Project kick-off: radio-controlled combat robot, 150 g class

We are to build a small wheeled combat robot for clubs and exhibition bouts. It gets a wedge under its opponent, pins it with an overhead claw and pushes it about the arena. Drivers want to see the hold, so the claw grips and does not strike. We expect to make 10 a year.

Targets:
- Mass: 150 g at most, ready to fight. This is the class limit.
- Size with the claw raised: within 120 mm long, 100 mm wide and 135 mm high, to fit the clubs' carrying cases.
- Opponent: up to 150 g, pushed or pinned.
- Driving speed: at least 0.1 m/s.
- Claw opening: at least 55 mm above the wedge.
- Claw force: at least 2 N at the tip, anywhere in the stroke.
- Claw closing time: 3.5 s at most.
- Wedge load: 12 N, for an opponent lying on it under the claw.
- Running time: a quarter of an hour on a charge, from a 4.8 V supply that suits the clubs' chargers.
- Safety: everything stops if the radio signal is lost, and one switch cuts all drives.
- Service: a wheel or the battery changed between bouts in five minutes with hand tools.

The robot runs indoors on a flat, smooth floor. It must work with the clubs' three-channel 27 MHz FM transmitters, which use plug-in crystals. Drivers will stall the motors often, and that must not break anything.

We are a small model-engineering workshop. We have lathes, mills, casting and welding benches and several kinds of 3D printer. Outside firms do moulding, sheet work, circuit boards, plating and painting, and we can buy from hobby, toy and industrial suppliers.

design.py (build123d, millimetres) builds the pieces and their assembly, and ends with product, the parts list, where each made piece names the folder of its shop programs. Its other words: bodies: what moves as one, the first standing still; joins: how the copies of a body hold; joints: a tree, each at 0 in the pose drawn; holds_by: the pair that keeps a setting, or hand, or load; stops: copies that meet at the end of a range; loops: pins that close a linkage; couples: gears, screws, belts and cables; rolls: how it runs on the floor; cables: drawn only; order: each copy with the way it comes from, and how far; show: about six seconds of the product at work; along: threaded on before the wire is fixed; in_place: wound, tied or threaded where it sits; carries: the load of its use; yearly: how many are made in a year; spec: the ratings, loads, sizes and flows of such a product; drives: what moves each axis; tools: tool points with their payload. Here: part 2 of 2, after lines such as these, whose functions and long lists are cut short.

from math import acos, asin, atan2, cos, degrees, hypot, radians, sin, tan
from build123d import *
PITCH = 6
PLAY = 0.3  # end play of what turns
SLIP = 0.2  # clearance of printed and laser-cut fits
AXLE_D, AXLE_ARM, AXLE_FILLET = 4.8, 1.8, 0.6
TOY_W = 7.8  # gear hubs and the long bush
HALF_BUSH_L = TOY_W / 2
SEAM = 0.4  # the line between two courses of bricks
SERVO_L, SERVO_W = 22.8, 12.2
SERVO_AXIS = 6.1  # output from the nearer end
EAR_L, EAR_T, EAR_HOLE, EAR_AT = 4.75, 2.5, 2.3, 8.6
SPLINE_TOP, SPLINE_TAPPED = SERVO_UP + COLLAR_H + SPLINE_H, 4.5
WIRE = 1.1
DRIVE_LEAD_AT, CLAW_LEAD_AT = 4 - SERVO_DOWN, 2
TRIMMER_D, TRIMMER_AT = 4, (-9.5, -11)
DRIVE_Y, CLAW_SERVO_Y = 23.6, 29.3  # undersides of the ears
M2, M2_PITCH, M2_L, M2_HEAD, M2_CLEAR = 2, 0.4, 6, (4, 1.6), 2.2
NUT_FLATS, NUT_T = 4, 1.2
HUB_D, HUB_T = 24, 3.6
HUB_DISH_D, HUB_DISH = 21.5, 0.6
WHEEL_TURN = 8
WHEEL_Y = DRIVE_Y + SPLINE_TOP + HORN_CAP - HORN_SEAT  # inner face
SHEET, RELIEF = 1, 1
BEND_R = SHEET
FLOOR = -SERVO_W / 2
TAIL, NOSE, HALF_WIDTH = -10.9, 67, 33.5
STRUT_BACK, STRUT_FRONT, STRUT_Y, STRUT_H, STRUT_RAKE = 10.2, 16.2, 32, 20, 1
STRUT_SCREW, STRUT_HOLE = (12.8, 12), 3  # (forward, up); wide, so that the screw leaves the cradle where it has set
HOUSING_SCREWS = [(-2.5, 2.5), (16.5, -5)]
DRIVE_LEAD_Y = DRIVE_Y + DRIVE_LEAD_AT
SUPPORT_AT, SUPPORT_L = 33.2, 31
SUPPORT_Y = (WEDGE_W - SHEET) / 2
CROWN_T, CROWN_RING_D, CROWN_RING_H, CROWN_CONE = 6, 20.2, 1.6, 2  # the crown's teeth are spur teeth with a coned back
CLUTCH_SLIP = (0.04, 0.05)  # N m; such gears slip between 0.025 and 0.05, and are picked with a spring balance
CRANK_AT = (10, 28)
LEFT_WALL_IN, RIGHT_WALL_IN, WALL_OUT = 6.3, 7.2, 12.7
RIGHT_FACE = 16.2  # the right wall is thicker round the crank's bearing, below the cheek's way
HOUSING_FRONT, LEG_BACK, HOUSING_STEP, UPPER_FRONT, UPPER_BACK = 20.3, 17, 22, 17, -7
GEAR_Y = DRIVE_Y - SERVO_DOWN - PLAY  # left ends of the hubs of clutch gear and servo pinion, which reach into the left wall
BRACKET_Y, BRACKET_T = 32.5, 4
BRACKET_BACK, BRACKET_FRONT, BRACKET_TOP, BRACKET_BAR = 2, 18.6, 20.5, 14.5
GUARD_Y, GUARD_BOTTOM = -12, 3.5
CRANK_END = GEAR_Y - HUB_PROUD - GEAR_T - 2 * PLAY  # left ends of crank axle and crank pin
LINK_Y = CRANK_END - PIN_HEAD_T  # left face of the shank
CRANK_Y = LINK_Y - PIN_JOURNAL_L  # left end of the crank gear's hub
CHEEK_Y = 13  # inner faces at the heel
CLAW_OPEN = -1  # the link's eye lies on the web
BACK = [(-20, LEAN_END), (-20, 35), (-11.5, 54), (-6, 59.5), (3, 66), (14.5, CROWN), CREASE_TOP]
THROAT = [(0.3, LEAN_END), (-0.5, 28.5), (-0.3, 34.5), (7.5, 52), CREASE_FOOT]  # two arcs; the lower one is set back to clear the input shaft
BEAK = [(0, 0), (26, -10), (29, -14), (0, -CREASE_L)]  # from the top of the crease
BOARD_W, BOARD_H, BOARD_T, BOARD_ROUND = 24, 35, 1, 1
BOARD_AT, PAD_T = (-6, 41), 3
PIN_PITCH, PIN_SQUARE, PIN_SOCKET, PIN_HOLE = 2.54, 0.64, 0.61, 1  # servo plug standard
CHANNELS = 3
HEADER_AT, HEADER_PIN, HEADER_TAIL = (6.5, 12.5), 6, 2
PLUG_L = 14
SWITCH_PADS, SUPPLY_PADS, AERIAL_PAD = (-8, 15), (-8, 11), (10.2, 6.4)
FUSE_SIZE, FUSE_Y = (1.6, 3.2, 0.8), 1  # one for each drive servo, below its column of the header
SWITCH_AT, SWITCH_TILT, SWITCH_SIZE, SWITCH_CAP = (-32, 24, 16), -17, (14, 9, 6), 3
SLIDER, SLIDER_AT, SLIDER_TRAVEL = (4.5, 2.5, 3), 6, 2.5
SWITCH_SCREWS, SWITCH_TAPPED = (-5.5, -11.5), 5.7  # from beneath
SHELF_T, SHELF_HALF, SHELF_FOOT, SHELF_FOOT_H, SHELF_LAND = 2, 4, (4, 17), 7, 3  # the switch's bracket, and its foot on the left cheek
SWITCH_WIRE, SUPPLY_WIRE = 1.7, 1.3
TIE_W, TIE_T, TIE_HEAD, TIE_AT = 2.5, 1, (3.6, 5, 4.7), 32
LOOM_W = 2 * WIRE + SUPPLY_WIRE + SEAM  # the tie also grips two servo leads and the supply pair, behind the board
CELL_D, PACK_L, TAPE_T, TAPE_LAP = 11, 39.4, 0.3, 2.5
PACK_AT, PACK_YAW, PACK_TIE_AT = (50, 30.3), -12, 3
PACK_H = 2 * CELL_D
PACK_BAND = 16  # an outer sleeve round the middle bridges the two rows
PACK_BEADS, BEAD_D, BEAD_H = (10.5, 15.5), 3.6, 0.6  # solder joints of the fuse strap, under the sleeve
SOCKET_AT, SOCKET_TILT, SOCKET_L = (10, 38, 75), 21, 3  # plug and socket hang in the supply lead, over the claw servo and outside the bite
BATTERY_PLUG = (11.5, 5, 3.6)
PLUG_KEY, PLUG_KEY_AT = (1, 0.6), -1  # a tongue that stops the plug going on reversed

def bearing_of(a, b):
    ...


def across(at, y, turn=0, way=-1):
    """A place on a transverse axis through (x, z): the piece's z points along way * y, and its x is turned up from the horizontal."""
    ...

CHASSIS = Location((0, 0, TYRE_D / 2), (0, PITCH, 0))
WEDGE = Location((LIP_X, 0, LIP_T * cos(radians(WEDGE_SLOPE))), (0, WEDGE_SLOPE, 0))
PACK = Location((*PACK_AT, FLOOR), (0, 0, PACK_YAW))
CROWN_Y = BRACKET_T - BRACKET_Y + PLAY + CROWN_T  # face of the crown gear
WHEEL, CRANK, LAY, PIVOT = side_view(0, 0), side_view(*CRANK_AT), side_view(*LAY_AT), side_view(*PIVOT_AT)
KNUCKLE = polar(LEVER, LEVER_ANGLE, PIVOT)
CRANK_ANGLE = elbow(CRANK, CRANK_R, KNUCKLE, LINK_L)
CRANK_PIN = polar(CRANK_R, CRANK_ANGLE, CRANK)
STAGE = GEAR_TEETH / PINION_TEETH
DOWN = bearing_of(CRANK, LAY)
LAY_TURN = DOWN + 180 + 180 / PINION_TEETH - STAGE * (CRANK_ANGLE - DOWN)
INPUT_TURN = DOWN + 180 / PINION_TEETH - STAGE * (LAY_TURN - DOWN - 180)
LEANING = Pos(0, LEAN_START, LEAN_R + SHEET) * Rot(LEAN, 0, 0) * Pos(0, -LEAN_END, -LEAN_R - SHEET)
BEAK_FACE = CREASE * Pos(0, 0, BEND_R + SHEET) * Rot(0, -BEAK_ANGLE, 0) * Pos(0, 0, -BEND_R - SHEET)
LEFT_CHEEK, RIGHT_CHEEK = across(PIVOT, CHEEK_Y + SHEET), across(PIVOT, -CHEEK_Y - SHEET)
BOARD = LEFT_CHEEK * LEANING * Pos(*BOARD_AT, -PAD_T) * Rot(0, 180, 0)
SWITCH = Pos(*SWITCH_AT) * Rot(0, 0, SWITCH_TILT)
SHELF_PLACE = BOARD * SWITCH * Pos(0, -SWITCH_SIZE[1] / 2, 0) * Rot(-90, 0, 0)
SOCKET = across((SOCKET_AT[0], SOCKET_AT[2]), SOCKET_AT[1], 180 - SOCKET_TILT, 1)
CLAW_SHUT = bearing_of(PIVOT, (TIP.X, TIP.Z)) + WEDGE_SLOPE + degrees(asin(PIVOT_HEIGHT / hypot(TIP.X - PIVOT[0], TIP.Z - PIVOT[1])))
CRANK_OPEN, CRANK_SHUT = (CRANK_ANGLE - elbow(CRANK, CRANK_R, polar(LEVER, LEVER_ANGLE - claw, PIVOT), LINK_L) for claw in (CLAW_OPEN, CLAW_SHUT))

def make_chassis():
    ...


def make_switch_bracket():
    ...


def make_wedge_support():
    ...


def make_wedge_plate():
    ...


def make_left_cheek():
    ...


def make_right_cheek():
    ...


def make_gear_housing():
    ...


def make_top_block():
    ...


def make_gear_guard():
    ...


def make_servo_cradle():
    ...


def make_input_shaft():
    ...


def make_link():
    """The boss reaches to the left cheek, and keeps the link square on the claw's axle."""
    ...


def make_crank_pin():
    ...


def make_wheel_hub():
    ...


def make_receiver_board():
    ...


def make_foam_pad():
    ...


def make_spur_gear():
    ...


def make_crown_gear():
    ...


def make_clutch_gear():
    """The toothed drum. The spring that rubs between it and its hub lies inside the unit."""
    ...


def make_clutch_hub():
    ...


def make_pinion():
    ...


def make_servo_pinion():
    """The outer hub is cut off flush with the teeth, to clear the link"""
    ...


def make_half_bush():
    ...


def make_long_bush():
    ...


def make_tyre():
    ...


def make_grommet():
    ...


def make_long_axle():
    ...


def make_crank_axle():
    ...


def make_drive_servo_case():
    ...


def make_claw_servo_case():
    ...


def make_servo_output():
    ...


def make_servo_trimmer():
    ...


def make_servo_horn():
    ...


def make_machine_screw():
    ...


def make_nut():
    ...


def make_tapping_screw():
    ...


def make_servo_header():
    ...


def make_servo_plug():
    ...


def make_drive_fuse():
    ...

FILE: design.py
def make_switch_case():
    length, height, depth = SWITCH_SIZE
    with BuildPart() as case:
        Box(length, height, depth, align=(Align.MAX, Align.CENTER, Align.CENTER))
        fillet(case.edges().filter_by(Axis.X), 0.8)
        with BuildSketch(Plane.YZ.offset(-SWITCH_CAP)):  # seam of the end cap
            Rectangle(height + 1, depth + 1)
            Rectangle(height - 1, depth - 1, mode=Mode.SUBTRACT)
        extrude(amount=-2 * SEAM, mode=Mode.SUBTRACT)
        with Locations((-SLIDER_AT - SLIDER_TRAVEL / 2 - 1, height / 2, 0)):
            Box(SLIDER[0] + SLIDER_TRAVEL, 2 * SLIDER[1], SLIDER[2] + 0.1, mode=Mode.SUBTRACT)
        with Locations(*[across((x, 0), -height / 2) for x in SWITCH_SCREWS]):
            Hole(M2 / 2, SWITCH_TAPPED)
    return case.part


def make_switch_slider():
    with BuildPart() as slider:
        Box(SLIDER[0], 2 * SLIDER[1], SLIDER[2])
        chamfer(slider.edges().filter_by(Axis.Z).group_by(Axis.Y)[-1], 0.8)
    return slider.part


def make_battery_socket():
    with BuildPart() as socket:
        Box(SOCKET_L, BATTERY_PLUG[1] - 1, BATTERY_PLUG[2] - 1, align=(Align.MAX, Align.CENTER, Align.CENTER))
        with GridLocations(0, PIN_PITCH, 1, 2):
            Box(SOCKET_L + HEADER_PIN, PIN_SQUARE, PIN_SQUARE, align=(Align.MAX, Align.CENTER, Align.CENTER))
        with Locations((0, 0, PLUG_KEY_AT)):
            Box(SOCKET_L + HEADER_PIN + 1, *PLUG_KEY, align=(Align.MAX, Align.CENTER, Align.CENTER))
    return socket.part


def make_battery_plug():
    with BuildPart() as plug:
        Box(*BATTERY_PLUG, align=(Align.MAX, Align.CENTER, Align.CENTER))
        chamfer(plug.edges().filter_by(Axis.X).group_by(Axis.Z)[0], 0.8)
        with Locations((0, 0, PLUG_KEY_AT)):
            Box(2 * HEADER_PIN + 3, PLUG_KEY[0] + SLIP, PLUG_KEY[1] + SLIP, mode=Mode.SUBTRACT)
        with GridLocations(0, PIN_PITCH, 1, 2):
            Box(2 * HEADER_PIN + 1, PIN_SOCKET, PIN_SOCKET, mode=Mode.SUBTRACT)
    return plug.part


def make_battery_pack():
    with BuildPart() as pack:
        with BuildSketch(Plane.YZ):
            with Locations((0, CELL_D / 2), (0, PACK_H - CELL_D / 2)):
                RectangleRounded(CELL_D, CELL_D, CELL_D / 3)
            with Locations((0, CELL_D)):
                Rectangle(CELL_D - 2, CELL_D)
        extrude(amount=PACK_L / 2, both=True)
        with Locations((0, 0, CELL_D)):
            Box(PACK_BAND, CELL_D, CELL_D)
        with Locations(*[across((x, CELL_D / 2), SEAM - CELL_D / 2) for x in PACK_BEADS]):
            Cone(BEAD_D / 2, BEAD_D / 4, SEAM + BEAD_H, align=(Align.CENTER, Align.CENTER, Align.MIN))
    return pack.part


def make_battery_tape():
    with BuildPart() as tape:
        with Locations((0, 0, CELL_D / 4)):
            Box(PACK_L + 2 * TAPE_T, CELL_D + 2 * TAPE_T, PACK_H + TAPE_T - CELL_D / 4, align=(Align.CENTER, Align.CENTER, Align.MIN))
        fillet(tape.edges().group_by(Axis.Z)[-1], 2 * TAPE_T)
        Box(PACK_L, CELL_D, 2 * PACK_H, mode=Mode.SUBTRACT)
        with Locations((-TAPE_LAP - TAPE_T, 0, 0)):
            Box(PACK_L, 2 * CELL_D, 2 * (PACK_H - TAPE_T), mode=Mode.SUBTRACT)
    return tape.part


def cable_tie(bundle, head_at):
    """Drawn tight round these corners, with its tail cut off."""
    with BuildPart() as tie:
        with BuildSketch():
            Polygon(*bundle, align=None)
            offset(amount=TIE_T)
        extrude(amount=TIE_W / 2, both=True)
        with Locations(head_at):
            Box(*TIE_HEAD, align=(Align.MAX, Align.CENTER, Align.CENTER))
        with BuildSketch():
            Polygon(*bundle, align=None)
        extrude(amount=TIE_HEAD[2], both=True, mode=Mode.SUBTRACT)
    return tie.part


def make_battery_tie():
    half, top = CELL_D / 2 + TAPE_T, PACK_H + TAPE_T
    return cable_tie([(-half, -SHEET), (half, -SHEET), (half, top), (-half, top)], (-half, CELL_D))


def make_receiver_tie():
    back, throat, front, top = BACK[0][0], THROAT[2][0], BOARD_AT[0] + BOARD_W / 2, -PAD_T - BOARD_T
    loom = front - BOARD_W - LOOM_W
    return cable_tie([(back, SHEET), (loom, 0), (loom, top), (front, top), (front, -PAD_T), (throat, SHEET)], (loom, top / 2))


# Places of the units
DRIVE_SERVOS = [across(WHEEL, side * DRIVE_Y, 180 - PITCH, side) for side in (-1, 1)]
CLAW_SERVO = across(CRANK, CLAW_SERVO_Y, DOWN)
CHEEK_OUT = CHEEK_Y + SHEET
AXLE_END = 22  # left ends of the claw's axles
PLUGS = [BOARD * Pos(HEADER_AT[0] + (k - 1) * PIN_PITCH, HEADER_AT[1], BOARD_T + PIN_PITCH) for k in range(CHANNELS)]
SLIDER_PLACE = BOARD * SWITCH * Pos(-SLIDER_AT - 1, SWITCH_SIZE[1] / 2, 0)
PLUG_PLACE = SOCKET * Pos(-SOCKET_L, 0, 0)

if __name__ == "__main__":
    support, case, output, horn, hub, tyre = make_wedge_support(), make_drive_servo_case(), make_servo_output(), make_servo_horn(), make_wheel_hub(), make_tyre()
    pinion, nut, long_axle, half_bush, plug = make_pinion(), make_nut(), make_long_axle(), make_half_bush(), make_servo_plug()
    screw, tapper, grommet, fuse = make_machine_screw(), make_tapping_screw(), make_grommet(), make_drive_fuse()
    assembly = Compound(children=[
        CHASSIS * make_chassis(),  # Chassis-1
        *[CHASSIS * across((SUPPORT_AT, FLOOR), side * SUPPORT_Y + SHEET / 2) * support for side in (-1, 1)],  # Wedge support
        *[CHASSIS * Pos(TAIL - BEND_R - SHEET / 2, side * DRIVE_LEAD_Y, 0) * Rot(0, 90, 0) * grommet for side in (-1, 1)],  # Grommet
        WEDGE * make_wedge_plate(),  # Wedge plate-1
        *[place * case for place in DRIVE_SERVOS],  # Drive servo case
        *[across(WHEEL, side * DRIVE_Y, WHEEL_TURN, side) * output for side in (-1, 1)],  # Drive servo output
        *[across(WHEEL, side * (DRIVE_Y + SPLINE_TOP), WHEEL_TURN, side) * horn for side in (-1, 1)],  # Servo horn
        *[across(WHEEL, side * WHEEL_Y, WHEEL_TURN, side) * hub for side in (-1, 1)],  # Wheel hub
        *[across(WHEEL, side * WHEEL_Y, WHEEL_TURN, side) * tyre for side in (-1, 1)],  # Tyre
        *[across(WHEEL, side * (WHEEL_Y + HUB_T - HUB_DISH), WHEEL_TURN, side) * screw for side in (-1, 1)],  # Machine screw, thread lock
        *[place * Pos(EAR_AT, 0, EAR_T) * screw for place in DRIVE_SERVOS],  # Machine screw, thread lock
        *[place * Pos(EAR_AT, 0, -SHEET - NUT_T) * nut for place in DRIVE_SERVOS],  # Nut
        CHASSIS * make_gear_housing(),  # Gear housing-1
        CHASSIS * Pos(CRANK_AT[0], BRACKET_T / 2 - BRACKET_Y, BRACKET_TOP) * make_top_block(),  # Top block-1
        CHASSIS * Pos(HOUSING_FRONT, GUARD_Y, GUARD_BOTTOM) * make_gear_guard(),  # Gear guard-1
        CHASSIS * make_servo_cradle(),  # Servo cradle-1
        *[CHASSIS * Pos(*at, FLOOR - SHEET) * Rot(180, 0, 0) * tapper for at in HOUSING_SCREWS],  # Tapping screw
        CHASSIS * across(STRUT_SCREW, STRUT_Y + BEND_R + SHEET, way=1) * tapper,  # Tapping screw-3
        CLAW_SERVO * Pos(EAR_AT, 0, 0) * Rot(180, 0, 0) * tapper,  # Tapping screw-4
        CLAW_SERVO * make_claw_servo_case(),  # Claw servo case-1
        CLAW_SERVO * across(TRIMMER_AT, SERVO_W / 2, way=1) * make_servo_trimmer(),  # Servo trimmer-1
        across(CRANK, CLAW_SERVO_Y, INPUT_TURN) * output,  # Claw servo output-1
        across(CRANK, GEAR_Y, INPUT_TURN) * make_input_shaft(),  # Input shaft-1
        across(CRANK, GEAR_Y, INPUT_TURN) * make_servo_pinion(),  # Servo pinion-1
        across(LAY, GEAR_Y, LAY_TURN) * make_clutch_gear(),  # Clutch gear-1
        across(LAY, GEAR_Y, LAY_TURN) * make_clutch_hub(),  # Clutch hub-1
        across(LAY, CROWN_Y - CROWN_T + TOY_W, LAY_TURN) * pinion,  # Lay pinion-1
        across(LAY, WALL_OUT + PLAY + HALF_BUSH_L + SLIP, LAY_TURN) * long_axle,  # Long axle-1
        across(LAY, WALL_OUT + PLAY, LAY_TURN, 1) * half_bush,  # Half bush-1
        across(CRANK, CROWN_Y, CRANK_ANGLE) * make_crown_gear(),  # Crown gear-1
        across(CRANK, CRANK_Y, CRANK_ANGLE) * make_spur_gear(),  # Spur gear-1
        across(CRANK, CRANK_END, CRANK_ANGLE) * make_crank_axle(),  # Crank axle-1
        across(CRANK, -BRACKET_Y - SLIP, CRANK_ANGLE) * half_bush,  # Half bush-2
        across(CRANK_PIN, CRANK_Y, CRANK_ANGLE) * make_crank_pin(),  # Crank pin-1
        across(CRANK_PIN, LINK_Y, bearing_of(CRANK_PIN, KNUCKLE)) * make_link(),  # Link-1
        LEFT_CHEEK * make_left_cheek(),  # Left cheek-1
        RIGHT_CHEEK * make_right_cheek(),  # Right cheek-1
        *[across(at, AXLE_END) * long_axle for at in (PIVOT, KNUCKLE)],  # Long axle
        *[across(PIVOT, side * CHEEK_OUT, way=side) * half_bush for side in (-1, 1)],  # Half bush
        across(CRANK, -RIGHT_FACE - PLAY, CRANK_ANGLE) * half_bush,  # Half bush-5
        across(KNUCKLE, CHEEK_OUT, way=1) * half_bush,  # Half bush-6
        across(KNUCKLE, -CHEEK_OUT) * make_long_bush(),  # Long bush-1
        LEFT_CHEEK * LEANING * Pos(0, 0, -PAD_T) * make_foam_pad(),  # Foam pad-1
        BOARD * make_receiver_board(),  # Receiver board-1
        LEFT_CHEEK * LEANING * Pos(0, TIE_AT) * Rot(90, 0, 0) * make_receiver_tie(),  # Receiver tie-1
        BOARD * Pos(*HEADER_AT, BOARD_T) * make_servo_header(),  # Servo header-1
        *[BOARD * Pos(HEADER_AT[0] + column * PIN_PITCH, FUSE_Y, BOARD_T) * fuse for column in (0, 1)],  # Drive fuse
        *[place * plug for place in PLUGS],  # Servo plug
        SHELF_PLACE * make_switch_bracket(),  # Switch bracket-1
        *[SHELF_PLACE * Pos(x, 0, -SHELF_T) * Rot(180, 0, 0) * screw for x in SWITCH_SCREWS],  # Switch screw
        BOARD * SWITCH * make_switch_case(),  # Switch case-1
        SLIDER_PLACE * make_switch_slider(),  # Switch slider-1
        SOCKET * make_battery_socket(),  # Battery socket-1
        PLUG_PLACE * make_battery_plug(),  # Battery plug-1
        CHASSIS * PACK * make_battery_pack(),  # Battery pack-1
        CHASSIS * PACK * make_battery_tape(),  # Battery tape-1
        CHASSIS * PACK * Pos(PACK_TIE_AT, 0, 0) * Rot(90, -90, 0) * make_battery_tie(),  # Battery tie-1
    ])


def spot(place, *at):
    return list((place * Pos(*at)).position)


def heading(place, *way):
    return list((place * Pos(*way)).position - place.position)


def point(at, y=0):
    return [at[0], y, at[1]]


def made(folder, material, finish):
    return {"folder": folder, "material": material, "finish": finish}


def bought(name, material, finish, grams, **more):
    return {"bought": name, "material": material, "finish": finish, "grams": grams, **more}


def put(way, *copies):
    return {"put": list(copies), "from": way, "travel": 60}


def flat_lead(*stations):
    """A servo's three wires side by side; a station is a body, a point, a heading and the step from one wire to the next."""
    colours = ("#e8802a plastic", "#b8321e plastic", "#5a3018 plastic")
    return [{"d": WIRE, "finish": colour, "through": [[body, list(Vector(*at) + Vector(*step) * k), list(way)] for body, at, way, step in stations]} for k, colour in zip((-1, 0, 1), colours)]


def into_plug(k):
    return "claw", spot(PLUGS[k], 0, 0, PLUG_L), heading(PLUGS[k], 0, 0, -1), heading(PLUGS[k], 0, PIN_PITCH, 0)


def out_of_drive(k):
    return "frame", spot(DRIVE_SERVOS[k], SERVO_AXIS - 1, 0, DRIVE_LEAD_AT), heading(DRIVE_SERVOS[k], 1, 0, 0), heading(CHASSIS, 0, 0, WIRE)


def over_axle(behind, step):
    """The station of a lead that passes the end of the link's axle."""
    return "claw", (KNUCKLE[0] - AXLE_D - behind, AXLE_END + AXLE_D / 2, KNUCKLE[1] + AXLE_D), (-0.6, -0.6, 1), (0, step, 0)


def loom(behind, step):
    """The stations of a lead that runs up behind the board, through its tie."""
    return [("claw", spot(BOARD, BOARD_W / 2 + behind, TIE_AT - BOARD_AT[1] + up, (BOARD_T - PAD_T) / 2), heading(BOARD, 0, 1, 0), heading(BOARD, 0, 0, step)) for up in (-TIE_W, 3 * TIE_W)]


def pair(*stations):
    """The red and the black wire of the supply, side by side; stations as for a servo's lead."""
    return [{"d": SUPPLY_WIRE, "finish": colour, "through": [[body, list(Vector(*at) + Vector(*step) * k), list(way)] for body, at, way, step in stations]} for k, colour in ((0.5, RED), (-0.5, BLACK))]


ALUMINIUM, ACETAL, NYLON, BRASS = "aluminium 5052-H32", "acetal (POM)", "PA12", "brass C360"
GREY, YELLOW, BLACK, RED = "#a9b0b2 plastic", "#e6b422 plastic", "#1c1c1f plastic", "#c22f45 plastic"
BLACK_ANODISED = "#1c1c1f paint"
DRIVE_SERVO = "hobby servo micro 9 g, plastic gears, turns on and on, 4.8 V, 0.08 N m, with star horn"
CLAW_SERVO_NAME = "hobby servo micro 9 g, plastic gears, turns on and on, 4.8 V, 0.08 N m, with neutral trimmer"
CLUTCH_NAME = "toy clutch gear, 24 teeth, module 1, slips at 0.05 N m at most"
PINION_NAME = "toy gear, 8 teeth, module 1"
SWITCH_NAME = "slide switch 3 A with two M2 holes"
TIE_NAME = "cable tie 2.5 x 100, nylon, 80 N"
SERVO_STALL, SERVO_SPEED, STAGE_EFFICIENCY = 0.08, 500, 0.85
SPLINE_THREAD = [{"male": False, "d": M2, "pitch": M2_PITCH, "from": [0, 0, SPLINE_TOP], "to": [0, 0, SPLINE_TOP - SPLINE_TAPPED]}]
NUT_THREAD = [{"male": False, "d": M2, "pitch": M2_PITCH, "from": [0, 0, NUT_T], "to": [0, 0, 0]}]
SWITCH_THREADS = [{"male": False, "d": M2, "pitch": M2_PITCH, "from": [x, -SWITCH_SIZE[1] / 2, 0], "to": [x, SWITCH_TAPPED - SWITCH_SIZE[1] / 2, 0]} for x in SWITCH_SCREWS]
CRANK_RATED, CRANK_PEAK = (slip * STAGE * STAGE_EFFICIENCY for slip in CLUTCH_SLIP)
CRANK_STALL = SERVO_STALL * (STAGE * STAGE_EFFICIENCY) ** 2
CRANK_RANGE = [round(CRANK_OPEN, 1), round(CRANK_SHUT, 1)]
LEFT, RIGHT, UP, BELOW = [0, 1, 0], [0, -1, 0], heading(CHASSIS, 0, 0, 1), heading(CHASSIS, 0, 0, -1)
AHEAD, BEHIND, OFF_BOARD = heading(CHASSIS, 1, 0, 0), heading(CHASSIS, -1, 0, 0), heading(BOARD, 0, 0, 1)
OUT_OF_WALL = [0, LEFT_WALL_IN - GEAR_Y - SLIP, 0]

product = {
    "name": "Antweight combat robot with wedge and overhead claw",
    "yearly": 10,
    "pieces": {
        "Chassis": made("chassis", ALUMINIUM, "aluminium"),
        "Wedge support": made("wedge_support", ALUMINIUM, "aluminium"),
        "Wedge plate": made("wedge_plate", ALUMINIUM, "white paint"),
        "Left cheek": made("left_cheek", ALUMINIUM, "aluminium"),
        "Right cheek": made("right_cheek", ALUMINIUM, "#55585e paint"),
        "Gear housing": made("gear_housing", NYLON, YELLOW),
        "Gear guard": made("gear_guard", NYLON, YELLOW),
        "Top block": made("top_block", NYLON, BLACK),
        "Servo cradle": made("servo_cradle", NYLON, "#24509a plastic"),
        "Switch bracket": made("switch_bracket", ALUMINIUM, "#1c1c1f paint"),
        "Input shaft": made("input_shaft", ACETAL, GREY),
        "Link": made("link", NYLON, GREY),
        "Crank pin": made("crank_pin", BRASS, "brass"),
        "Wheel hub": made("wheel_hub", ACETAL, GREY),
        "Receiver board": made("receiver_board", "FR4", "#1f4a2c plastic"),
        "Foam pad": made("foam_pad", "foam", "white foam"),
        "Spur gear": bought("toy gear, 24 teeth, module 1, three axle holes", ACETAL, GREY, 1.3),
        "Crown gear": bought("toy crown gear, 24 teeth, module 1", ACETAL, GREY, 1.3),
        "Clutch gear": bought(CLUTCH_NAME, ACETAL, "#d5d8d8 plastic", 1.4),
        "Clutch hub": bought(CLUTCH_NAME, ACETAL, "#55585e plastic", 0.9),
        "Servo pinion": bought(f"{PINION_NAME}, one hub cut off", ACETAL, GREY, 0.2),
        "Lay pinion": bought(PINION_NAME, ACETAL, GREY, 0.25),
        "Half bush": bought("toy half bush for the cross axle", "ABS", GREY, 0.1),
        "Long bush": bought("toy bush for the cross axle", "ABS", GREY, 0.15),
        "Tyre": bought("toy pulley tyre 30 x 3.6", "rubber", "black rubber", 0.9),
        "Grommet": bought("split grommet for a 6 mm hole in 1 mm sheet", "rubber", "black rubber", 0.1),
        # The axles are metal, since plastic ones would bend when the claw is hit
        "Long axle": bought("cross axle 4.8 x 48, toy standard, anodised", "aluminium 6061-T6", BLACK_ANODISED, 1.7),
        "Crank axle": bought("cross axle 4.8 x 40, toy standard, anodised, cut to length", "aluminium 6061-T6", BLACK_ANODISED, 1.3),
        "Drive servo case": bought(DRIVE_SERVO, "pa6, glass-filled", "#26262b plastic", 8.3),
        "Drive servo output": bought(DRIVE_SERVO, "brass", "brass", 0.7, threads=SPLINE_THREAD),
        "Servo horn": bought(DRIVE_SERVO, "acetal (POM)", BLACK, 0.2),
        "Claw servo case": bought(CLAW_SERVO_NAME, "pa6, glass-filled", BLACK, 8.3),
        "Claw servo output": bought(CLAW_SERVO_NAME, "brass", "brass", 0.7),
        "Servo trimmer": bought(CLAW_SERVO_NAME, "acetal (POM)", "white plastic", 0.05),
        "Machine screw, thread lock": {"bought": "ISO7045 M2x6", "finish": "blackened steel"},  # a drop of low-strength thread lock at assembly
        "Switch screw": {"bought": "ISO7045 M2x6", "finish": "blackened steel"},  # fitted dry: the plastic grips it, and thread lock would crack the case
        "Nut": bought("square nut M2, DIN 562", "steel", "zinc steel", 0.12, threads=NUT_THREAD),
        "Tapping screw": {"bought": "TAPPING 2.2x9.5"},
        "Servo header": bought("pin header 3x3, 2.54 mm pitch, straight", "PBT-GF30", BLACK, 0.6),
        "Servo plug": bought("servo plug, three poles, 2.54 mm pitch", "PA6", BLACK, 0.4),
        "Drive fuse": bought("resettable fuse, surface mount 1206, holds 0.2 A, trips at 0.42 A, 2.6 ohms at most", "FR4", "#2f6b45 plastic", 0.01),
        "Switch case": bought(SWITCH_NAME, "ABS", "#3c4258 plastic", 1.6, threads=SWITCH_THREADS),
        "Switch slider": bought(SWITCH_NAME, "ABS", "white plastic", 0.1),
        "Battery socket": bought("two-pole battery socket 3 A", "PA6", BLACK, 0.2),
        "Battery plug": bought("two-pole battery plug 3 A", "PA6", RED, 0.4),
        "Battery pack": bought("NiMH battery pack, four cells, 4.8 V, 0.25 Ah, with a resettable fuse strap 2 A", "steel cans in pvc", "#2378dc plastic", 25),
        "Battery tape": bought("PVC insulating tape 15 wide", "PVC", "#b03a4e plastic", 0.3, flexible=True),
        "Battery tie": bought(TIE_NAME, "PA6", BLACK, 0.3, flexible=True),
        "Receiver tie": bought(TIE_NAME, "PA6", BLACK, 0.3, flexible=True),
    },
    "bodies": {
        "frame": ["Chassis-1"],
        "right wheel": ["Drive servo output-1", "Servo horn-1", "Wheel hub-1", "Tyre-1", "Machine screw, thread lock-1"],
        "left wheel": ["Drive servo output-2", "Servo horn-2", "Wheel hub-2", "Tyre-2", "Machine screw, thread lock-2"],
        "input shaft": ["Claw servo output-1", "Input shaft-1", "Servo pinion-1"],
        "lay shaft": ["Long axle-1", "Clutch gear-1", "Clutch hub-1", "Lay pinion-1", "Half bush-1"],  # the clutch as it grips
        "crank": ["Crank axle-1", "Crown gear-1", "Spur gear-1", "Half bush-2", "Half bush-5", "Crank pin-1"],
        "link": ["Link-1"],
        "claw": ["Left cheek-1", "Right cheek-1", "Long axle-2", "Long axle-3", "Half bush-3", "Half bush-4", "Half bush-6", "Long bush-1", "Foam pad-1", "Receiver board-1", "Receiver tie-1",
                 "Servo header-1", "Drive fuse-1", "Drive fuse-2", "Servo plug-1", "Servo plug-2", "Servo plug-3", "Switch bracket-1", "Switch case-1", "Switch screw-1", "Switch screw-2"],
        "slider": ["Switch slider-1"],
    },
    "joins": [
        *[[f"Wedge support-{k}", other, "weld"] for k in (1, 2) for other in ("Chassis-1", "Wedge plate-1")],  # TIG tacks, from inside and beneath
        *[[f"Grommet-{k}", "Chassis-1", "snap"] for k in (1, 2)],
        ["Left cheek-1", "Right cheek-1", "weld"],  # TIG corner seam along crown and beak
        ["Switch bracket-1", "Left cheek-1", "weld"],  # TIG tacks round the foot
        *[[f"{name}-1", "Gear housing-1", "glue"] for name in ("Top block", "Gear guard", "Servo cradle")],  # epoxy; top block and cradle set with their shafts in place
        *[[f"Tyre-{k}", f"Wheel hub-{k}", "snap"] for k in (1, 2)],
        ["Servo pinion-1", "Input shaft-1", "press"],
        ["Crank pin-1", "Spur gear-1", "press"],
        *[[name, "Long axle-1", "press"] for name in ("Clutch hub-1", "Lay pinion-1", "Half bush-1")],
        *[[name, "Crank axle-1", "press"] for name in ("Spur gear-1", "Crown gear-1", "Half bush-2", "Half bush-5")],
        *[[name, "Long axle-2", "press"] for name in ("Half bush-3", "Half bush-4")],
        *[[name, "Long axle-3", "press"] for name in ("Half bush-6", "Long bush-1")],
        ["Foam pad-1", "Left cheek-1", "glue"],  # pad and battery tape are self-adhesive
        ["Foam pad-1", "Receiver board-1", "glue"],
        *[["Receiver tie-1", name, "tie"] for name in ("Left cheek-1", "Receiver board-1")],
        ["Servo header-1", "Receiver board-1", "solder"],
        *[[f"Drive fuse-{k}", "Receiver board-1", "solder"] for k in (1, 2)],
        *[[f"Servo plug-{k}", "Servo header-1", "press"] for k in (1, 2, 3)],  # here and at the battery plug, spring contacts grip the pins
        ["Battery plug-1", "Battery socket-1", "press"],
        ["Battery tape-1", "Battery pack-1", "glue"],
        *[["Battery tie-1", name, "tie"] for name in ("Battery tape-1", "Chassis-1")],
    ],
    "joints": [
        {"name": "right wheel", "type": "hinge", "on": "frame", "moves": "right wheel", "at": point(WHEEL, -WHEEL_Y), "axis": LEFT},
        {"name": "left wheel", "type": "hinge", "on": "frame", "moves": "left wheel", "at": point(WHEEL, WHEEL_Y), "axis": LEFT},
        {"name": "crank", "type": "hinge", "on": "frame", "moves": "crank", "at": point(CRANK, -WALL_OUT), "axis": LEFT, "range": CRANK_RANGE},
        {"name": "lay shaft", "type": "hinge", "on": "frame", "moves": "lay shaft", "at": point(LAY), "axis": LEFT},
        {"name": "input shaft", "type": "hinge", "on": "frame", "moves": "input shaft", "at": point(CRANK, WALL_OUT), "axis": LEFT},
        {"name": "link", "type": "hinge", "on": "crank", "moves": "link", "at": point(CRANK_PIN), "axis": LEFT},
        {"name": "claw", "type": "hinge", "on": "frame", "moves": "claw", "at": point(PIVOT), "axis": LEFT, "range": [CLAW_OPEN, round(CLAW_SHUT, 1)]},
        {"name": "switch", "type": "slide", "on": "claw", "moves": "slider", "at": spot(SLIDER_PLACE, 0, 0, 0), "axis": heading(SLIDER_PLACE, -1, 0, 0), "range": [0, SLIDER_TRAVEL],
         "holds_by": ["Switch slider-1", "Switch case-1"]},
    ],
    "stops": [
        {"joint": "crank", "at": CRANK_RANGE[0], "between": ["Link-1", "Gear housing-1"]},  # at both ends the clutch slips
        {"joint": "crank", "at": CRANK_RANGE[1], "between": ["Left cheek-1", "Wedge plate-1"]},
        *[{"joint": "switch", "at": at, "between": ["Switch slider-1", "Switch case-1"]} for at in (0, SLIDER_TRAVEL)],
    ],
    "loops": [{"between": ["link", "claw"], "at": point(KNUCKLE), "axis": LEFT}],
    "couples": [
        {"follows": "lay shaft", "drive": "crank", "ratio": -STAGE, "between": ["Lay pinion-1", "Crown gear-1"]},
        {"follows": "input shaft", "drive": "lay shaft", "ratio": -STAGE, "between": ["Servo pinion-1", "Clutch gear-1"]},
    ],
    "rolls": {"along": [1, 0, 0], "wheels": [["right wheel", "Tyre-1"], ["left wheel", "Tyre-2"]]},
    "drives": [
        *[{"joint": joint, "by": [f"Drive servo case-{k}", f"Drive servo output-{k}"], "rated": round(SERVO_STALL / 3, 3), "peak": SERVO_STALL, "speed": SERVO_SPEED} for k, joint in ((1, "right wheel"), (2, "left wheel"))],
        {"joint": "crank", "by": ["Claw servo case-1", "Claw servo output-1"], "rated": round(CRANK_RATED, 3), "peak": round(CRANK_PEAK, 3), "speed": round(SERVO_SPEED / STAGE**2)},
    ],
    "tools": [{"on": "Left cheek-1", "at": spot(LEFT_CHEEK * BEAK_FACE, *BEAK[2], SHEET / 2), "payload_kg": 0.15}],  # the opponent is pinned on the wedge, not lifted
    # One rail: battery pack, 4.8 V, 1.7 to 2.1 A with all three servos stalled (claw 0.7 A, drives 0.5 to 0.7 A each through their fuses, until these open).
    # Pack with its fuse strap, 2 A > red and black pair > plug and socket > board J2 > resettable fuse F1, 2 A > switch SW1, which cuts all three drives and the receiver > plus row of the header.
    # Claw servo: channel 3 on plug 1. Left drive: channel 2 on plug 2. Right drive: channel 1 on plug 3. Resettable fuses F2 and F3, 0.2 A, feed the plus pins of plugs 2 and 3. Each servo has its amplifier inside, and stops when its pulses cease.
    # Failsafe: the receiver's decoder passes pulses only while whole, good frames come in. The aerial is a wire on J3. There are no brakes, encoders or sensors.
    # All wires are stranded. The drives' leads pass the end of the pivot axle on their way to the receiver's tie, so the stroke doesn't draw on them.
    "cables": [
        *flat_lead(("frame", spot(CLAW_SERVO, SERVO_AXIS - SERVO_L + 1, 0, CLAW_LEAD_AT), (-0.5, 0.2, 1), heading(CHASSIS, -WIRE, 0, 0)),
                   ("claw", (-10, 36, 91), (-0.5, 0.1, 1), (-0.9, -0.6, -0.4)), into_plug(0)),
        *flat_lead(out_of_drive(1), ("frame", (-16, DRIVE_LEAD_Y, 16.7), (-1, 0, 0.1), (0.1, 0, WIRE)), ("frame", (-21, 19, 24), (0.3, 1, 0.9), (0.8, 0.8, 0)),
                   ("frame", (-5, 29, 40), (0.1, 0.1, 1), (0, WIRE, 0)), over_axle(WIRE, WIRE), *loom(WIRE / 2 + SLIP / 2, WIRE), ("claw", (-24, 24, 87), (0.1, 1, 0), (0, 0, WIRE)),
                   ("claw", (-19, 33, 93), (0.4, 0, 1), (0, -WIRE, 0)), into_plug(1)),
        *flat_lead(out_of_drive(0), ("frame", (-16, -DRIVE_LEAD_Y, 16.7), (-1, -0.1, 0), (0.1, 0, WIRE)), ("frame", (-24, -17, 23), (-0.3, -0.2, 1), (0.5, 1, 0)),
                   ("frame", (-26, -16, 52), (0, 0.1, 1), (0.5, 1, 0)), ("frame", (-30, -4, 65), (-0.2, 1, 0), (0, 0, -WIRE)), ("frame", (-29, 18, 40), (0.4, 0.7, -1), (0, -0.9, -0.6)),
                   ("frame", (-6, 32, 41), (0.1, 0.1, 1), (0, -WIRE, 0)), over_axle(2 * WIRE, -WIRE), *loom(3 * WIRE / 2 + SLIP / 2, -WIRE), ("claw", (-27, 24, 87), (0, 1, 0), (0, 0, -WIRE)),
                   ("claw", (-24, 33, 93), (0.4, 0, 1), (0, WIRE, 0)), into_plug(2)),
        *pair(("frame", spot(CHASSIS * PACK, 5 - PACK_L / 2, CELL_D / 2 - 1, PACK_H - 2), heading(PACK, 0.5, 0.4, 1), (2, 0, 0)), ("frame", (47, 38, 52), (0, 0, 1), (3.5, 0, 0)),
              ("frame", spot(PLUG_PLACE, -BATTERY_PLUG[0], 0, 0), heading(PLUG_PLACE, 1, 0, 0), heading(PLUG_PLACE, 0, PIN_PITCH, 0))),
        *pair(("frame", spot(SOCKET, 0, 0, 0), heading(SOCKET, 1, 0, 0), heading(SOCKET, 0, PIN_PITCH, 0)), ("frame", (-4, 36, 62), (0, -0.3, -1), (-0.8, 1, 0)),
              over_axle(2 * WIRE + SUPPLY_WIRE, -SUPPLY_WIRE),
              *loom(2 * WIRE + SUPPLY_WIRE / 2 + SLIP / 2, -SUPPLY_WIRE), ("claw", (-25, 13, 96), (0.3, 0.1, 1), (0, -SUPPLY_WIRE, 0)), ("claw", (-10, 15, 106), (1, 0.2, -0.1), (0, 0, SUPPLY_WIRE)),
              ("claw", spot(BOARD, *SUPPLY_PADS, BOARD_T), heading(BOARD, 0, -0.4, -1), heading(BOARD, -PIN_PITCH, 0, 0))),
        *[{"d": SWITCH_WIRE, "finish": RED, "through": [["claw", spot(BOARD * SWITCH, 0, side * SWITCH_WIRE / 2, 0), heading(BOARD * SWITCH, 1, 0.3, -0.3)],
                                                        ["claw", spot(BOARD, -24, 24 + side * SWITCH_WIRE / 2, 13), heading(BOARD, 1, -0.4, -0.3)],
                                                        ["claw", spot(BOARD, SWITCH_PADS[0] + side * PIN_PITCH / 2, SWITCH_PADS[1], BOARD_T), heading(BOARD, 0, -0.3, -1)]]} for side in (-1, 1)],
        {"d": 1, "finish": RED, "through": [["frame", spot(CLAW_SERVO, SERVO_AXIS - SERVO_L, SERVO_W / 2 - 1, -5), [1, 0, 0.5]], ["frame", [32, 34, 47], [0.1, 0, -1]],
                                            ["frame", spot(CLAW_SERVO, 1, SERVO_W / 2, -5), [-1, 0, -0.3]]]},  # the claw servo's motor wire, led round outside its case
        {"d": 0.8, "finish": "#7a2030 plastic", "through": [["claw", spot(BOARD, *AERIAL_PAD, BOARD_T), OFF_BOARD], ["claw", [-23, 20, 94], [-0.3, 0, 1]], ["claw", [-16, 15, 105], [1, -0.4, 0.5]],
                                                            ["claw", spot(BOARD, -BOARD_W / 2, BOARD_H / 2, BOARD_T), [0.5, -0.2, -1]]]},  # aerial
    ],
    "order": [
        {"group": "wedge", "steps": [{"put": ["Wedge plate-1"]}, put(BELOW, "Wedge support-1", "Wedge support-2")]},
        {"group": "crank", "steps": [{"put": ["Crank pin-1"]}, put(RIGHT, "Link-1"), put(RIGHT, "Spur gear-1")]},
        {"group": "claw servo", "steps": [{"put": ["Servo cradle-1"]}, put(LEFT, "Claw servo case-1", "Claw servo output-1", "Servo trimmer-1"), put(LEFT, "Tapping screw-4")]},
        # Each gear lies in its well when its axle comes, and is pressed against the wall behind it, the crank gear against a forked spacer. The servo goes on last, and its shaft holds the cradle in line while the epoxy sets.
        {"group": "gearbox", "steps": [
            {"put": ["Gear housing-1"]}, {"put": ["Clutch gear-1", "Clutch hub-1"], "path": [OUT_OF_WALL, heading(CHASSIS, 40, 0, 0)]}, put(UP, "Lay pinion-1"), put(RIGHT, "Long axle-1"), put(LEFT, "Half bush-1"),
            {"put": ["Servo pinion-1"], "path": [OUT_OF_WALL, heading(CHASSIS, 0, 0, 40)]}, put(LEFT, "Input shaft-1"),
            put(UP, "@crank"), put(UP, "Crown gear-1"), put(UP, "Half bush-5"), put(UP, "Top block-1"), put(RIGHT, "Crank axle-1"), put(RIGHT, "Half bush-2"),
            put(AHEAD, "Gear guard-1"), put(LEFT, "@claw servo")]},
        {"group": "receiver", "steps": [{"put": ["Receiver board-1"]}, put(OFF_BOARD, "Drive fuse-1", "Drive fuse-2"), put(OFF_BOARD, "Servo header-1")]},
        {"group": "claw", "steps": [
            {"put": ["Left cheek-1"]}, put(OFF_BOARD, "Switch bracket-1"), put(RIGHT, "Right cheek-1"), put(OFF_BOARD, "Foam pad-1"), put(OFF_BOARD, "@receiver"),
            put(heading(SHELF_PLACE, 0, 0, 1), "Switch case-1", "Switch slider-1"), put(heading(SHELF_PLACE, 0, 0, -1), "Switch screw-1", "Switch screw-2")]},
        *[{"group": f"wheel {k}", "steps": [{"put": [f"Wheel hub-{k}"]}, put(way, f"Tyre-{k}")]} for k, way in ((1, RIGHT), (2, LEFT))],

        {"group": "battery", "steps": [{"put": ["Battery pack-1"]}, put(UP, "Battery tape-1")]},
        {"put": ["Chassis-1"]}, put(UP, "@wedge"), put(BEHIND, "Grommet-1", "Grommet-2"),
        put(RIGHT, "Drive servo case-1", "Drive servo output-1", "Servo horn-1"), put(RIGHT, "Machine screw, thread lock-3"), {"put": ["Nut-1"], "path": [[0, 3, 0], [0, 0, 30]]},
        put(UP, "Drive servo case-2", "Drive servo output-2", "Servo horn-2"), put(LEFT, "Machine screw, thread lock-4"), {"put": ["Nut-2"], "path": [[0, -3, 0], [0, 0, 30]]},
        put(UP, "@gearbox"), put(BELOW, "Tapping screw-1", "Tapping screw-2"), put(LEFT, "Tapping screw-3"),
        put([-1, 0, 1], "@claw"), put(RIGHT, "Long axle-2"), put(RIGHT, "Half bush-3"), put(LEFT, "Half bush-4"),
        put(RIGHT, "Long axle-3"), put(LEFT, "Half bush-6"), put(RIGHT, "Long bush-1"),
        put(RIGHT, "@wheel 1"), put(RIGHT, "Machine screw, thread lock-1"), put(LEFT, "@wheel 2"), put(LEFT, "Machine screw, thread lock-2"),
        put(UP, "@battery"), {"put": ["Battery tie-1"], "in_place": "tied"},
        *[put(OFF_BOARD, f"Servo plug-{k}") for k in (1, 2, 3)], {"put": ["Receiver tie-1"], "in_place": "tied"},
        put(LEFT, "Battery socket-1"), put(heading(PLUG_PLACE, -1, 0, 0), "Battery plug-1"),
    ],
    "show": [{"move": {"roll": 80, "crank": 45}, "seconds": 0.9}, {"move": {"crank": 140}, "seconds": 1.8}, {"move": {"roll": 180}, "seconds": 1}, {"move": {"crank": 0}, "seconds": 2.6}],
    "carries": [{"on": ["Wedge plate-1"], "newtons": 12}],
    "spec": {"grams": 140, "volts": 4.8, "run_hours": 0.25, "loads": [{"joint": "crank", "newton_metres": round(CRANK_STALL, 2)}]},
}
